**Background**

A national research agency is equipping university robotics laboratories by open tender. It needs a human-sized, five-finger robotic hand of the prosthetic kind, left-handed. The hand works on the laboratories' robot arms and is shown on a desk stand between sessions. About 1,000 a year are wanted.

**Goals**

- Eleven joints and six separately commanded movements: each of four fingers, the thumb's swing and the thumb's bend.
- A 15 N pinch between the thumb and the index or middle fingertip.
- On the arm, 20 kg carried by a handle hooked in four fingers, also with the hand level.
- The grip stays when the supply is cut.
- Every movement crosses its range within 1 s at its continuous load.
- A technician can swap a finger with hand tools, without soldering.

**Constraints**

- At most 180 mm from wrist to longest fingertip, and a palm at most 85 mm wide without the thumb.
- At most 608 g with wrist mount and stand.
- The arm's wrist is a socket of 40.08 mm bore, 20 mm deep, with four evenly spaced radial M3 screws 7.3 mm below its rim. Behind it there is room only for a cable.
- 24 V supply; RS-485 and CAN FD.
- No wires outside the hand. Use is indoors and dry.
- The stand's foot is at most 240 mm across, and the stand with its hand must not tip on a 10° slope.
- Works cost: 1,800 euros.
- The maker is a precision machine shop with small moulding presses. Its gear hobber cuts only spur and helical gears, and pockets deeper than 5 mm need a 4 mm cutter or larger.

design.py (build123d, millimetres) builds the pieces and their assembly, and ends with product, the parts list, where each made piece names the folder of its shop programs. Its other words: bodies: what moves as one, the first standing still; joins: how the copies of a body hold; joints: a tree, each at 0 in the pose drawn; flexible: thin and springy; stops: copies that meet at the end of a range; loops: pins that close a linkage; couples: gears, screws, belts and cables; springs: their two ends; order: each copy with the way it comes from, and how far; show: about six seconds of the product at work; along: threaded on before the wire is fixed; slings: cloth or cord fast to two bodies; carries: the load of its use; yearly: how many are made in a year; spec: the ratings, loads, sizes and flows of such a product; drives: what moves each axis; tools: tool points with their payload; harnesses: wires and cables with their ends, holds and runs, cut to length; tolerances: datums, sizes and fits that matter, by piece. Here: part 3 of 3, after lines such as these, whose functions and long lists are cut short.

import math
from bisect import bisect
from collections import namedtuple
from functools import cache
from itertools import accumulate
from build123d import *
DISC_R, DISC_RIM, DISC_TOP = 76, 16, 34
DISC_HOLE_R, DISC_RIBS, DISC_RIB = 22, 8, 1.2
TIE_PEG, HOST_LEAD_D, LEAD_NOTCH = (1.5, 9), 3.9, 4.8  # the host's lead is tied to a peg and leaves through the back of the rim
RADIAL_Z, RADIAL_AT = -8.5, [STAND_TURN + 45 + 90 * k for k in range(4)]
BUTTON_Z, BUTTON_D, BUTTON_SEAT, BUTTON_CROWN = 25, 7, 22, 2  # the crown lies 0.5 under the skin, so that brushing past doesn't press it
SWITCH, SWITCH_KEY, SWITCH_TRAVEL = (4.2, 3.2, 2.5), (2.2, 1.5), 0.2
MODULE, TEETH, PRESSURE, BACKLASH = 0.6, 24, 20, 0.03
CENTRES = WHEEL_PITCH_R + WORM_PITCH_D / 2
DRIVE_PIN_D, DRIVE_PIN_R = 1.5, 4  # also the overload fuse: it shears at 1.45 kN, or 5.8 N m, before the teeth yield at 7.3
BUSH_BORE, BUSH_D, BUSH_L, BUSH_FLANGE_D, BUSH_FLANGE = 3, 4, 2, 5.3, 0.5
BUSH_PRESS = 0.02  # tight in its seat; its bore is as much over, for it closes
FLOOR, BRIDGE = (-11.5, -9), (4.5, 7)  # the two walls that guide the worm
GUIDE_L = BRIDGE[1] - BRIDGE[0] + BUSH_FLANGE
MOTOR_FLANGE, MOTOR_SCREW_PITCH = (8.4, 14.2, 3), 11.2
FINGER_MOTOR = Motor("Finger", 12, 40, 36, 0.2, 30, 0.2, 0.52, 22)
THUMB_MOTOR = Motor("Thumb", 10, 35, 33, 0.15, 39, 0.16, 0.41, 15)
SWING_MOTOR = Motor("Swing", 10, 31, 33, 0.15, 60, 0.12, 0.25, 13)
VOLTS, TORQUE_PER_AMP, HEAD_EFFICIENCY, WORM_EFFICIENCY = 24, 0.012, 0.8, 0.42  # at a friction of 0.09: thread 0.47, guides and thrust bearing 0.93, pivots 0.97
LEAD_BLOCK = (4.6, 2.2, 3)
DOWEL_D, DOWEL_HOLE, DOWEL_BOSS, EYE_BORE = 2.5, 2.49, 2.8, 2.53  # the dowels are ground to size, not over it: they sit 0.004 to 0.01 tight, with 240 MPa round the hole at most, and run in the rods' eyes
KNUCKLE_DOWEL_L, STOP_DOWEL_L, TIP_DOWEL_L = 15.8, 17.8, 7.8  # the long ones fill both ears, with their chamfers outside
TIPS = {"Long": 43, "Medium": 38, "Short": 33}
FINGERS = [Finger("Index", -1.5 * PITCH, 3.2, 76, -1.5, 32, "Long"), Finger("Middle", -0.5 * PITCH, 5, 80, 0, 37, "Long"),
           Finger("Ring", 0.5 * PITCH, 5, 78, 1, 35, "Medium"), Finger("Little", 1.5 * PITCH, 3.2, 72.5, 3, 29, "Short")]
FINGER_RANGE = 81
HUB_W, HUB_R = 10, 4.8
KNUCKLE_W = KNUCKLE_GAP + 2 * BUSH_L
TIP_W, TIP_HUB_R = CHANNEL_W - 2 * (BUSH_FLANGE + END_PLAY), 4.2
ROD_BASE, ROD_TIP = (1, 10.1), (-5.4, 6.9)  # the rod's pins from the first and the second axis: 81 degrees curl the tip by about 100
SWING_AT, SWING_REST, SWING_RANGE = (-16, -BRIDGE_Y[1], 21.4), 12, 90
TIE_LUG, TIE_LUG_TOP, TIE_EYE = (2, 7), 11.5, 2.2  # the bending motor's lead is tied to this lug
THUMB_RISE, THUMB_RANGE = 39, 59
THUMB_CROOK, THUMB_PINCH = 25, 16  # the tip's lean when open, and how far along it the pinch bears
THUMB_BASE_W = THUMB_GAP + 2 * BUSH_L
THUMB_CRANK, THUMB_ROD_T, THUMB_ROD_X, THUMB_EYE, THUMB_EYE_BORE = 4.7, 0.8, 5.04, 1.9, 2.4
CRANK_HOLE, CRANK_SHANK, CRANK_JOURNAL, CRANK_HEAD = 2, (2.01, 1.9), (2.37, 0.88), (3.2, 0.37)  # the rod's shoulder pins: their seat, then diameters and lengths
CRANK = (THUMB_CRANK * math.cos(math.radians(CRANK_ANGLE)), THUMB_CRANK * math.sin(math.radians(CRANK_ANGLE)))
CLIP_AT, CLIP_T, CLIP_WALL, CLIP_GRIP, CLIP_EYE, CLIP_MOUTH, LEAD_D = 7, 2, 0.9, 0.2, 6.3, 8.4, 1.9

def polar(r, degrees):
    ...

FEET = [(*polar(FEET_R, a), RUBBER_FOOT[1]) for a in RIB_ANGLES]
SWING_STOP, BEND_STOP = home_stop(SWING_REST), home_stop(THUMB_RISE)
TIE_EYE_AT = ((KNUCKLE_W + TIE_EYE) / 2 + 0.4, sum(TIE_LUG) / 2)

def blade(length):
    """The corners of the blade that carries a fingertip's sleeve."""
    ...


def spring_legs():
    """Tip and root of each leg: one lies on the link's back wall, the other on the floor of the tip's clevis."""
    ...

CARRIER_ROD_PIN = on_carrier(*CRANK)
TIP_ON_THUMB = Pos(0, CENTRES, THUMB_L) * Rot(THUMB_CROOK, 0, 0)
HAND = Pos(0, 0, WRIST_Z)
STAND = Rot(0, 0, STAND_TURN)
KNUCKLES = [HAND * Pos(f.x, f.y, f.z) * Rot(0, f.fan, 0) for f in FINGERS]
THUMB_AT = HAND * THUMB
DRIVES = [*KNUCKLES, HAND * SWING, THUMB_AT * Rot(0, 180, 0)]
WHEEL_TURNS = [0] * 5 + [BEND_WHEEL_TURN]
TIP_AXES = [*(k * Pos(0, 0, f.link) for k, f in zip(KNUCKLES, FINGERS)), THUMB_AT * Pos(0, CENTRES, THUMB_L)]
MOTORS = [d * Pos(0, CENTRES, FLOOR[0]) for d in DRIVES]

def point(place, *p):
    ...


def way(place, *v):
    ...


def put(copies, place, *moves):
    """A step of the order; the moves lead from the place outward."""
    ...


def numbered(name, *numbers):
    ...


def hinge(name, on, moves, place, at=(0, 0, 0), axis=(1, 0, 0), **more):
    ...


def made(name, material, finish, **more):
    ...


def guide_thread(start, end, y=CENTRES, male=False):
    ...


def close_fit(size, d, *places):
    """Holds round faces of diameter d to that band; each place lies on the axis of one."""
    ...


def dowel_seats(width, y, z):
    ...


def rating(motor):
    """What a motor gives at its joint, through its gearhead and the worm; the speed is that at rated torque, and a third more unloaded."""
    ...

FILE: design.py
def gearmotor(m):
    name = f"DC gear motor {m.d} mm, coreless {VOLTS} V {(VOLTS - m.amps * m.ohms) * m.amps:.1f} W, {m.ohms} ohm, {m.head}:1 steel planetary for {m.brief} N m briefly, with magnetic encoder"
    taps = [{"male": False, "d": 1.6, "pitch": 0.35, "from": [0, s * MOTOR_SCREW_PITCH / 2, 0], "to": [0, s * MOTOR_SCREW_PITCH / 2, -MOTOR_FLANGE[2]]} for s in (1, -1)]
    return {f"{m.name} gearmotor": {"bought": name, "material": "steel", "finish": "nickel", "grams": m.grams, "threads": taps},
            f"{m.name} motor shaft": {"bought": name, "material": "steel", "finish": "steel", "grams": 1}}


bodies, joins, joints, loops, couples, drives, springs = {"palm": []}, [], [], [], [], [], []
PIVOT_PINS = [*numbered("Base pin", 1, 2, 3, 4, 5), "Thumb base pin-1", *numbered("Second pin", 1, 2, 3, 4), "Thumb tip pin-1"]
TIP_LINKS = [f"{f.tip} tip link-{n if f.tip == 'Long' else 1}" for n, f in enumerate(FINGERS, 1)]
RUBBER_FEET = numbered("Rubber foot", *range(1, len(FEET) + 1))


def pin_steps(n, place):
    return [put(PIVOT_PINS[n - 1], place, (20, 0, 0)), put(f"Pivot screw-{n}", place, (-8, 0, 0))]


def worm_drive(n, name, housing, housing_body, link, link_body, kind):
    """Lists drive n; gives the steps that fill its housing and those that pin its wheel."""
    place, k = DRIVES[n - 1], n if kind is FINGER_MOTOR else 1
    motor, worm, wheel, pin = [f"{kind.name} gearmotor-{k}", f"{kind.name} motor shaft-{k}"], f"Worm-{n}", f"Worm wheel-{n}", f"Drive pin-{n}"
    guides, (bushes, screws) = [f"Thrust guide-{n}", f"End guide-{n}"], (numbered(piece, 2 * n - 1, 2 * n) for piece in ("Pivot bush", "Motor screw"))
    bearing = [f"Thrust bearing-{n}", f"Thrust race-{n}"]
    bodies.setdefault(housing_body, []).extend([housing, motor[0], bearing[0], *guides, *bushes, *screws])
    bodies.setdefault(link_body, []).extend([wheel, pin, PIVOT_PINS[n - 1], f"Pivot screw-{n}"])  # pivot pins float, free to turn in link and bushes alike
    bodies[f"{name} worm"] = [worm, motor[1], bearing[1]]
    joins.extend([*([bush, housing, "press"] for bush in (guides[0], *bushes)), [pin, link, "press"], [pin, wheel, "press"]])  # the spring pin, 1.65 when free, is drawn as fitted
    joins.append([guides[1], housing, "glue"])  # removable threadlocker keeps the play as set
    joints.append(hinge(f"{name} worm", housing_body, f"{name} worm", place, (0, CENTRES, 0), (0, 0, 1)))
    couples.append({"follows": f"{name} worm", "drive": name, "ratio": -TEETH, "between": [worm, wheel]})
    drives.append({"joint": name, "by": motor, **rating(kind)})
    return ([{"put": [housing]}, put(guides[0], place, (0, 0, 3), (0, 14, 0)), put(bushes[0], place, (8, 0, 0)), put(bushes[1], place, (-8, 0, 0)),
             put(bearing, place, (0, 14, 0)), put(worm, place, (0, 14, 0)),
             put("@bending motor" if n == 6 else motor, place, (0, 0, -19), (0, -20 if n == 6 else 20, 0)), put(screws, place, (0, 0, 24)), put(guides[1], place, (0, 0, 8))],
            [put(wheel, place * Rot(WHEEL_TURNS[n - 1], 0, 0), (0, 0, -16)), put(pin, place, (14, 0, 0))])


def coupled_tip(n, name, tip, dowels, rod, rod_on, rod_pins):
    """Lists tip joint n with its rod and spring; gives the steps that fill the tip link."""
    place, bushes, spring = TIP_AXES[n - 1], numbered("Tip bush", 2 * n - 1, 2 * n), f"Play spring-{n}"
    bodies[name].extend([PIVOT_PINS[5 + n], f"Pivot screw-{6 + n}", spring])
    bodies[f"{name} tip"], bodies[f"{name} rod"] = [tip, dowels[1], *bushes], [rod]
    bodies[rod_on].append(dowels[0])
    joins.extend([*([bush, tip, "press"] for bush in bushes), [dowels[1], tip, "press"]])
    joints.extend([hinge(f"{name} tip", name, f"{name} tip", place), hinge(f"{name} rod", rod_on, f"{name} rod", rod_pins[0])])
    loops.append({"between": [f"{name} rod", f"{name} tip"], "at": point(rod_pins[1], 0, 0, 0), "axis": way(place, 1, 0, 0)})
    (leg_a, _), (leg_b, _) = spring_legs()
    springs.append({"copy": spring, "from": [name, point(place, *leg_a)], "to": [f"{name} tip", point(place, *leg_b)]})
    return [{"put": [tip]}, put(spring, place, (0, 0, -9)), put(bushes[0], place, (7, 0, 0)), put(bushes[1], place, (-7, 0, 0))]


finger_groups = []
for n, (f, k, t) in enumerate(zip(FINGERS, KNUCKLES, TIP_AXES), 1):
    name, link, pad, rod, housing = f.name.lower(), f"{f.name} link-1", f"{f.name} pad-1", f"{f.name} rod-1", f"Knuckle-{n}"
    tip, sleeve = (f"{f.tip} tip {piece}-{n if f.tip == 'Long' else 1}" for piece in ("link", "sleeve"))
    dowels = f"Knuckle dowel-{n}", f"Tip dowel-{n}"
    joints.append(hinge(name, "palm", name, k, range=[0, FINGER_RANGE]))
    drive_steps, wheel_steps = worm_drive(n, name, housing, "palm", link, name, FINGER_MOTOR)
    tip_steps = coupled_tip(n, name, tip, dowels, rod, "palm", (k * Pos(0, *ROD_BASE), t * Pos(0, *ROD_TIP)))
    bodies[name][:0] = [link, pad]
    bodies[f"{name} tip"].append(sleeve)
    joins.extend([[pad, link, "glue"], [dowels[0], housing, "press"], [f"Knuckle cap-{n}", housing, "snap"]])
    joins.append([sleeve, tip, "glue"])  # silicone adhesive on primer
    finger_groups += [
        {"group": f"{name} tip", "steps": [*tip_steps, put(rod, t, (0, -10, -10)), put(dowels[1], t, (12, 0, 0)), put(sleeve, t, (0, -8, 34))]},
        {"group": f"{name} links", "steps": [{"put": [link]}, *wheel_steps, put(f"@{name} tip", k, (0, 0, 45)), *pin_steps(6 + n, t), put(pad, k, (0, -8, 0))]},
        {"group": name, "steps": [*drive_steps, put(f"@{name} links", k, (0, -1.3, 0.45), (0, 0, 20)), *pin_steps(n, k), put(dowels[0], k, (18, 0, 0)), put(f"Knuckle cap-{n}", k, (0, 10, 0))]}]

joints.append(hinge("thumb swing", "palm", "carrier", DRIVES[4], range=[0, SWING_RANGE]))
joints.append(hinge("thumb", "carrier", "thumb", THUMB_AT, range=[0, THUMB_RANGE]))
swing_steps, swing_wheel_steps = worm_drive(5, "thumb swing", "Swing housing-1", "palm", "Thumb carrier-1", "carrier", SWING_MOTOR)
bend_steps, bend_wheel_steps = worm_drive(6, "thumb", "Thumb housing-1", "thumb", "Thumb carrier-1", "carrier", THUMB_MOTOR)
ROD_PLANE = THUMB_ROD_X + THUMB_ROD_T / 2
thumb_tip_steps = coupled_tip(5, "thumb", "Thumb tip link-1", numbered("Crank pin", 1, 2), "Thumb rod-1", "carrier",
                              (THUMB_AT * Pos(ROD_PLANE, *CRANK), TIP_AXES[4] * Pos(ROD_PLANE, -CRANK[0], CRANK[1])))
bodies["carrier"].insert(0, "Thumb carrier-1")
bodies["thumb"] += ["Lead clip-1", "Stop dowel-1", "Thumb cap-1", "Thumb guard-1", *numbered("Guard screw", 1, 2)]
bodies["thumb"] += ["Thumb bellows-1", "Thumb sleeve-1"]  # the bellows' root stays with the palm
bodies["thumb tip"].append("Thumb tip sleeve-1")
joins += [["Crank pin-1", "Thumb carrier-1", "press"], ["Knuckle dowel-5", "Swing housing-1", "press"], ["Stop dowel-1", "Thumb housing-1", "press"],
          ["Thumb tip sleeve-1", "Thumb tip link-1", "glue"],  # neutral-curing (alkoxy) silicone adhesive on primer, which spares the bronze beside it
          ["Thumb sleeve-1", "Thumb guard-1", "press"], ["Thumb bellows-1", "Thumb guard-1", "press"],  # rubber stretched over metal
          ["Thumb bellows-1", "Thumb sleeve-1", "glue"],  # silicone adhesive in the cuff's lap makes one glove of them
          ["Thumb cap-1", "Thumb housing-1", "snap"], ["Lead clip-1", "Thumb gearmotor-1", "snap"],
          ["Switch-1", "Main board-1", "solder"], *([foot, "Stand disc-1", "press"] for foot in RUBBER_FEET)]
thumb_groups = [
    {"group": "thumb tip", "steps": [*thumb_tip_steps, put("Thumb rod-1", THUMB_AT, (5, 0, 0)), put("Crank pin-2", THUMB_AT, (6, 0, 0))]},
    {"group": "thumb linkage", "steps": [{"put": ["Thumb carrier-1"]}, *swing_wheel_steps, *bend_wheel_steps, put("@thumb tip", THUMB_AT, (5, 0, 0)), put("Crank pin-1", THUMB_AT, (6, 0, 0))]},
    {"group": "swing drive", "steps": swing_steps},
    {"group": "bending motor", "steps": [{"put": ["Thumb gearmotor-1", "Thumb motor shaft-1"]}, put("Lead clip-1", THUMB_AT, (-12, 0, 0))]},
    {"group": "thumb", "steps": [*bend_steps, put("@thumb linkage", THUMB_AT, (0, -1, 0), (0, -1.3, 1.5), (0, -30, 0)), *pin_steps(6, DRIVES[5]),
                                 put("Thumb guard-1", THUMB_AT, (0, -16, 0)), put("Guard screw-1", THUMB_AT, (8, 0, 0)), put("Guard screw-2", THUMB_AT, (-8, 0, 0)), *pin_steps(11, TIP_AXES[4]),
                                 put("@swing drive", DRIVES[4], (0, 16, 0)), *pin_steps(5, DRIVES[4]), put("Knuckle dowel-5", DRIVES[4], (-20, 0, 0)),
                                 put("Stop dowel-1", DRIVES[5], (22, 0, 0)), put("Thumb cap-1", DRIVES[5], (0, 10, 0))]}]

bodies["button"] = ["Button-1", "Button pad-1", "Switch key-1"]  # the button goes 0.6 further as its foam gives, and the switch's dome returns it
joins.append(["Button pad-1", "Button-1", "glue"])
joints.append({"name": "button", "type": "slide", "on": "palm", "moves": "button", "at": point(HAND, 0, BUTTON_SEAT, BUTTON_Z), "axis": [0, -1, 0], "range": [0, SWITCH_TRAVEL],
               "holds_by": ["Switch-1", "Switch key-1"]})
stops = [{"joint": "button", "at": 0, "between": ["Button-1", "Back shell-1"]}, {"joint": "button", "at": SWITCH_TRAVEL, "between": ["Switch key-1", "Switch-1"]}]

GREY, RUBBER_GREY, STAND_GREY, LINK_GREY = "#55535e plastic", "#514f59 rubber", "#615f70 plastic", "#3b3a4c anodised aluminium"
ALLOY, BAR = "aluminium 7075-T6", "aluminium 6061-T6"
TACTILE = {"bought": "tactile switch PTS810 SJM, 1.6 N, 4.2 x 3.2, 16 V 50 mA", "material": "PBT-GF30", "finish": "black plastic", "grams": 0.05}

# Supply: the host gives 24 V, 1.1 A at rated torque and 2.7 A with all six motors at their limits, at J1 under the wrist board; its stop button cuts this rail.
#   From 22 to 28 V the motors reach their limits even with windings 60 K warm, so the hand has its full force; it still moves at 12.
#   Fuse, diode and clamp sit on that board, and the wrist lead takes +24V, RS-485 and CAN FD to J7 of the main board.
# +3V3, 0.2 A: the main board's converter feeds controller, transceivers, button, lamp and the six encoders.
# Motors 1 to 6 (index, middle, ring, little, thumb swing, thumb bend): bridges U1 to U6, sockets J1 to J6, limited to 0.52 A for a finger, 0.25 for the swing and 0.41 for the bend.
#   The controller holds these mean currents by PWM at 150 kHz; the bridges' own trips lie above the ripple, and guard the gearheads.
#   One lead to each carries winding and encoder. The worms lock, so there is no brake.
BUS_NETS = ["+24V", "+24V", "GND", "GND", "RS485_A", "RS485_B", "CAN_H", "CAN_L"]  # two 2 A contacts share each pole
HOST_NETS = ["VIN", "VIN", *BUS_NETS[2:]]
BUS_COLOURS = ["red", "red", "black", "black", "white", "blue", "yellow", "green"]


def motor_nets(n):
    return [f"M{n}A", f"M{n}B", "+3V3", "GND", f"ENC{n}A", f"ENC{n}B"]


def motor_lead(n, name, after, motor, at, out, via, holds=None):
    place = MOTORS[n - 1]
    return {"name": f"{name} lead", "after": after, "holds": holds or {}, "runs": [["board", *via, "motor"]],
            "ends": {"board": {"board": "Main board-1", "ref": f"J{n}", "keyed": "by length: in any other order one lead falls short"},
                     "motor": {"on": motor, "by": "lead", "at": point(place, *at), "out": way(place, *out), "row": way(place, -1, 0, 0), "pitch": 0.7}},
            "wires": [[net, f"board.{k}", f"motor.{k}", f"AWG32 flex {colour}", 0.3 if k < 3 else 0.01]
                      for k, (net, colour) in enumerate(zip(motor_nets(n), ("red", "white", "blue", "black", "yellow", "green")), 1)]}


def side_lead(motor):
    return (0, -CLIP_EYE, LEAD_BLOCK[2] - motor.length), (0, 0, 1)


HOST_LEAD_Y, HOST_LEAD_Z = DISC_HOLE_R - HOST_LEAD_D / 2 - 0.1, HOST_LEAD_D / 2 + 0.2
harnesses = [
    {"name": "Host lead", "after": "Stand screw-1", "runs": [["wrist", 150, point(HAND, 0, 11, -19), point(HAND, 0, 15.5, -30), point(HAND, -1, 15, -60), "peg", DISC_R + 36,
                                                             point(STAND, 0, 29, 10), point(STAND, 0, 60, HOST_LEAD_Z), point(STAND, 0, DISC_R - 4, HOST_LEAD_Z), "host"]],
     "ends": {"wrist": {"board": "Wrist board-1", "ref": "J1"}, "host": {"by": "open", "at": point(STAND, 0, DISC_R + 25, HOST_LEAD_Z), "out": way(STAND, 0, -1, 0)}},
     "holds": {"peg": {"tie": "Stand disc-1", "at": point(STAND, 0, HOST_LEAD_Y, DISC_TOP + 4), "along": [0, 0, -1], "after": "Flange screw-1"}},
     "cables": [{"kind": "4x2x0.14 twisted pair cable", "d": HOST_LEAD_D, "from": "wrist", "to": "host",
                 "cores": [[net, str(k), str(k), colour, 0.75 if k < 5 else 0.05] for k, (net, colour) in enumerate(zip(HOST_NETS, BUS_COLOURS), 1)]}]},
    {"name": "Wrist lead", "after": "Wrist flange-1", "runs": [["wrist", 23, "main"]],
     "ends": {"wrist": {"board": "Wrist board-1", "ref": "J2"}, "main": {"board": "Main board-1", "ref": "J7", "after": "Wrist board screw-1"}},
     "wires": [[net, f"wrist.{k}", f"main.{k}", f"AWG{26 if k < 5 else 28} flex {colour}", 0.75 if k < 5 else 0.05]
               for k, (net, colour) in enumerate(zip(BUS_NETS, BUS_COLOURS), 1)]},
    *(motor_lead(n, f.name, "Long housing screw-1", f"Finger gearmotor-{n}", (0, 2.5 if n in (1, 4) else 1.5, -FINGER_MOTOR.length), (0, 0, -1), [length])
      for n, (f, length) in enumerate(zip(FINGERS, (17, 22, 20, 13)), 1)),
    motor_lead(5, "Thumb swing", "Housing screw-5", "Swing gearmotor-1", *side_lead(SWING_MOTOR), [24]),
    motor_lead(6, "Thumb bend", "Housing screw-5", "Thumb gearmotor-1", *side_lead(THUMB_MOTOR), [11, "palm", 52, point(THUMB_AT, -1, -8, 4), "arm", 26],
               {"palm": {"tie": "Swing housing-1", "at": point(DRIVES[4], TIE_LUG_TOP + LEAD_D / 2, TIE_EYE_AT[1], sum(FLOOR) / 2), "along": [0, -1, 0]},
                "arm": {"by": "Lead clip-1", "at": point(MOTORS[5], 0, -CLIP_EYE, -CLIP_AT), "along": way(THUMB_AT, 0, 0, 1)}})]

product = {
    "name": "Dexterous robot hand, left, on its display stand",
    "yearly": 1000,
    "pieces": {
        **made("Stand disc", "ABS", STAND_GREY), **made("Stand post", "ABS", STAND_GREY),
        **made("Wrist flange", BAR, "aluminium"), **made("Palm frame", ALLOY, "aluminium"), **made("Bellows ring", BAR, LINK_GREY),
        **made("Main board", "FR4", "green plastic"), **made("Wrist board", "FR4", "green plastic"),
        **made("Palm cover", "PC-ABS", GREY), **made("Back shell", "PC-ABS", GREY), **made("Knuckle cap", "PC-ABS", GREY), **made("Thumb cap", "PC-ABS", GREY),
        **made("Button", "PC", "clear"),
        **made("Knuckle", ALLOY, "aluminium", threads=guide_thread(*BRIDGE)), **made("Swing housing", ALLOY, "aluminium", threads=guide_thread(*BRIDGE)),
        **made("Worm", "case-hardening steel 16MnCr5", "steel"), **made("Worm wheel", "phosphor bronze", "bronze"), **made("Play spring", "spring steel", "steel"),
        **{k: v for name in ("Base pin", "Second pin", "Thumb base pin") for k, v in made(name, "stainless steel 303", "stainless steel").items()},
        **made("Thumb tip pin", "stainless steel 303", "stainless steel", folder="thumb_base_pin"),
        **{k: v for f in FINGERS for k, v in {**made(f"{f.name} link", ALLOY, LINK_GREY), **made(f"{f.name} pad", "rubber NBR", RUBBER_GREY),
                                              **made(f"{f.name} rod", "stainless spring steel 301", "stainless steel")}.items()},
        **{k: v for size in TIPS for k, v in {**made(f"{size} tip link", ALLOY, LINK_GREY), **made(f"{size} tip sleeve", "silicone", RUBBER_GREY)}.items()},
        **made("Thumb carrier", ALLOY, LINK_GREY), **made("Thumb housing", ALLOY, LINK_GREY, threads=guide_thread(-BRIDGE[0], -BRIDGE[1])), **made("Thumb tip link", ALLOY, LINK_GREY),
        **made("Thumb guard", "stainless steel 304", "stainless steel"), **made("Thumb tip sleeve", "silicone", RUBBER_GREY),
        "Lead clip": {"folder": "lead_clip", "material": "acetal (POM)", "finish": "black plastic", "flexible": True},
        **made("Thumb rod", "stainless spring steel 301", "stainless steel"), **made("Thumb sleeve", "silicone", RUBBER_GREY), **made("Thumb bellows", "silicone", RUBBER_GREY),
        **gearmotor(FINGER_MOTOR), **gearmotor(SWING_MOTOR), **gearmotor(THUMB_MOTOR),
        # Bushes, thrust bearings, worms and wheels are greased as they are fitted.
        **{k: v for name in ("Thrust guide", "Pivot bush", "Tip bush", "Crank pin") for k, v in made(name, "phosphor bronze", "bronze").items()},
        **{name: {"bought": "thrust ball bearing F3-8M, 3 x 8 x 3.5", "material": "bearing steel 100Cr6", "finish": "steel", "grams": g} for name, g in (("Thrust bearing", 0.6), ("Thrust race", 0.3))},
        **made("End guide", "phosphor bronze", "bronze", threads=guide_thread(0, -GUIDE_L, 0, True)),
        "Drive pin": {"bought": f"coiled spring pin {DRIVE_PIN_D} x {HUB_W}, ISO 8750", "material": "spring steel", "finish": "steel"},
        **{name: {"bought": f"hardened dowel pin {DOWEL_D} x {length}, ground to 0/-0.002, ISO 3096", "material": "bearing steel 100Cr6", "finish": "steel"}
           for name, length in (("Knuckle dowel", KNUCKLE_DOWEL_L), ("Stop dowel", STOP_DOWEL_L), ("Tip dowel", TIP_DOWEL_L))},
        "Button pad": {"bought": "self-adhesive urethane foam dot 3 x 1.5", "material": "foam", "finish": "black rubber"},
        "Rubber foot": {"bought": "push-in rubber foot 8 x 3, for a 3.6 hole", "material": "rubber", "finish": "black rubber"},
        # Screws between metal parts, and the end guides, go in with removable threadlocker. That cracks ABS and PC, so the cover and flange screws have a dry nylon patch instead;
        # the flange screws are only seated, at 0.1 N m, for the post's bored seat carries the hand.
        "Pivot screw": {"bought": "wafer head socket screw M2 x 4", "material": "stainless steel 304", "finish": "stainless steel",
                        "threads": [{"male": True, "d": 2, "pitch": 0.4, "from": [0, 0, 0], "to": [0, 0, -4]}]},
        "Motor screw": {"bought": "ISO4762 M1.6x5"}, "Housing screw": {"bought": "ISO4762 M2x6"}, "Long housing screw": {"bought": "ISO4762 M2x8"},
        "Board screw": {"bought": "ISO7045 M1.6x4"}, "Cover screw": {"bought": "ISO7045 M1.6x8"}, "Wrist board screw": {"bought": "ISO7045 M2x4"},
        "Ring screw": {"bought": "ISO7045 M1.6x6"}, "Guard screw": {"bought": "ISO7045 M1.6x3"}, "Frame bolt": {"bought": "ISO4762 M3x8"},
        "Flange screw": {"bought": "ISO7380 M3x8", "finish": "stainless steel"}, "Shell screw": {"bought": "TAPPING 2.2x16"}, "Stand screw": {"bought": "TAPPING 2.9x13"},
        "Switch": TACTILE, "Switch key": TACTILE},
    "bodies": bodies, "joins": joins, "joints": joints, "stops": stops, "loops": loops, "couples": couples, "drives": drives, "springs": springs, "harnesses": harnesses,
    # The light press fits are gauged, so that none is loose and none yields its boss.
    "tolerances": {
        "Knuckle": dowel_seats(KNUCKLE_W, *ROD_BASE), "Swing housing": dowel_seats(KNUCKLE_W, *SWING_STOP), "Thumb housing": dowel_seats(THUMB_BASE_W, BEND_STOP[0], -BEND_STOP[1]),
        **{f"{size} tip link": dowel_seats(TIP_W, *ROD_TIP) for size in TIPS},
        "Thumb carrier": close_fit("H5", CRANK_HOLE, (CARRIER_ROD_PIN[0], (HUB_W - CRANK_SHANK[1]) / 2, CARRIER_ROD_PIN[1])),
        "Thumb tip link": close_fit("H5", CRANK_HOLE, ((HUB_W - CRANK_SHANK[1]) / 2, -CRANK[0], CRANK[1])),
        "Crank pin": close_fit("h6", CRANK_SHANK[0], (0, 0, -CRANK_SHANK[1] / 2)),
        **{name: close_fit("h6", BUSH_D + BUSH_PRESS, (0, 0, -BUSH_L / 2)) for name in ("Thrust guide", "Pivot bush", "Tip bush")}},
    "slings": [["Thumb bellows-1", "palm", "thumb"]],  # a thin silicone skin, fast to two bodies: it folds, and stretches too
    "tools": [*({"on": tip, "at": point(t, 0, *blade(TIPS[f.tip])[1][:2]), "payload_kg": 1} for tip, f, t in zip(TIP_LINKS, FINGERS, TIP_AXES)),
              {"on": "Thumb tip link-1", "at": point(TIP_AXES[4], 0, *polar(THUMB_PINCH, 90 + THUMB_CROOK)), "payload_kg": 1}],  # a grip of 5 kgf on five tips
    # On a robot's arm, not on the loose stand, 20 kg on a handle pull away from the wrist; their moment on the hooked fingers stands under "loads".
    "carries": [{"on": TIP_LINKS, "newtons": 200, "way": [0, 0, 1]}],
    "order": [
        *finger_groups, *thumb_groups,
        {"group": "main board", "steps": [{"put": ["Main board-1"]}, put(["Switch-1", "Switch key-1"], HAND, (0, 6, 0))]},
        {"group": "back", "steps": [{"put": ["Back shell-1"]}, put("Button-1", HAND, (0, -28, 0)), put("Button pad-1", HAND, (0, -12, 0))]},
        {"group": "hand", "steps": [
            {"put": ["Palm frame-1"]}, put("@main board", HAND, (0, 10, 0)), put(numbered("Board screw", 1, 2, 3, 4), HAND, (0, 10, 0)),
            put("@thumb", HAND, (0, -30, 0)), put(numbered("Housing screw", 5, 6), HAND, (0, -30, 0)),
            {"put": ["Thumb bellows-1"], "along": "Thumb housing-1"}, put("Bellows ring-1", HAND, (0, -0.95, 0), (-40, 0, 0)),
            put(numbered("Ring screw", 1, 2, 3), HAND, (0, -40, 0)), {"put": ["Thumb sleeve-1"], "along": "Thumb housing-1"},
            put("Thumb tip sleeve-1", THUMB_AT * TIP_ON_THUMB, (0, 0, 16)),
            put("Wrist flange-1", HAND, (0, 0, -15)), put(numbered("Frame bolt", 1, 2), HAND, (0, 0, -25)), put(numbered("Frame bolt", 3, 4), HAND, (0, 16, 0)),
            put("Wrist board-1", HAND, (0, 0, -12)), put(numbered("Wrist board screw", 1, 2), HAND, (0, 0, -12)),
            *(put(f"@{f.name.lower()}", HAND, (0, 40, 0)) for f in FINGERS),
            put(numbered("Housing screw", 1, 2, 3, 4) + numbered("Long housing screw", 1, 2, 3, 4), HAND, (0, -12, 0)),
            put("@back", HAND, (0, 30, 0)), put(numbered("Shell screw", 1, 2), HAND, (0, -35, 0)), put(numbered("Cover screw", 5, 6), HAND, (0, 20, 0)),
            put("Palm cover-1", HAND, (0, -4, 0), (45, -45, 0)), put(numbered("Cover screw", 1, 2, 3, 4), HAND, (0, -30, 0))]},
        {"put": ["Stand post-1"]}, put("Stand disc-1", STAND, (0, 0, -20)), put(numbered("Stand screw", 1, 2, 3, 4, 5), STAND, (0, 0, -45)), put(RUBBER_FEET, STAND, (0, 0, -10)),
        put("@hand", HAND, (0, 0, 30)), *(put(f"Flange screw-{n}", Rot(0, 0, a), (12, 0, 0)) for n, a in enumerate(RADIAL_AT, 1))],
    "show": [
        {"move": {"button": SWITCH_TRAVEL}, "seconds": 0.2},
        {"move": {"button": 0, "ring": 81, "little": 81, "thumb swing": 45, "thumb": 45}, "seconds": 1},
        {"move": {"middle": 81, "thumb swing": 25, "thumb": 58}, "seconds": 1},
        {"move": {"middle": 0, "ring": 0, "little": 0, "thumb swing": 90, "thumb": 0}, "seconds": 1},
        {"move": {"index": 40, "middle": 45, "thumb swing": 74, "thumb": 30}, "seconds": 1},
        {"move": {"index": 20, "middle": 20, "thumb swing": 20, "thumb": 10}, "seconds": 0.7},
        {"move": {"index": 81, "middle": 81, "ring": 81, "little": 81, "thumb swing": 20, "thumb": 28}, "seconds": 1},
        {"move": {"index": 0, "middle": 0, "ring": 0, "little": 0, "thumb swing": 0, "thumb": 0}, "seconds": 1}],
    "spec": {"grams": 383 + 25 + 200, "volts": 24,
             "loads": [{"on": "Long tip link-1", "newtons": 15, "way": [0, 1, 0], "at": point(TIP_AXES[0], 0, *blade(TIPS["Long"])[1][:2])},  # the pinch
                       {"on": "Thumb tip link-1", "newtons": 15, "way": way(THUMB_AT, 0, 1, 0), "at": point(TIP_AXES[4], 0, *polar(THUMB_PINCH, 90 + THUMB_CROOK))},
                       *({"on": tip, "newtons": 50, "way": [0, 1, 0], "at": point(t, 0, 0, 10)} for tip, t in zip(TIP_LINKS, TIP_AXES)),  # a handle's 20 kg, opening each finger
                       {"on": "Palm frame-1", "newtons": 100, "way": [0, 1, 0], "at": point(HAND, 0, 0, 66)}]},  # a push on the palm
}
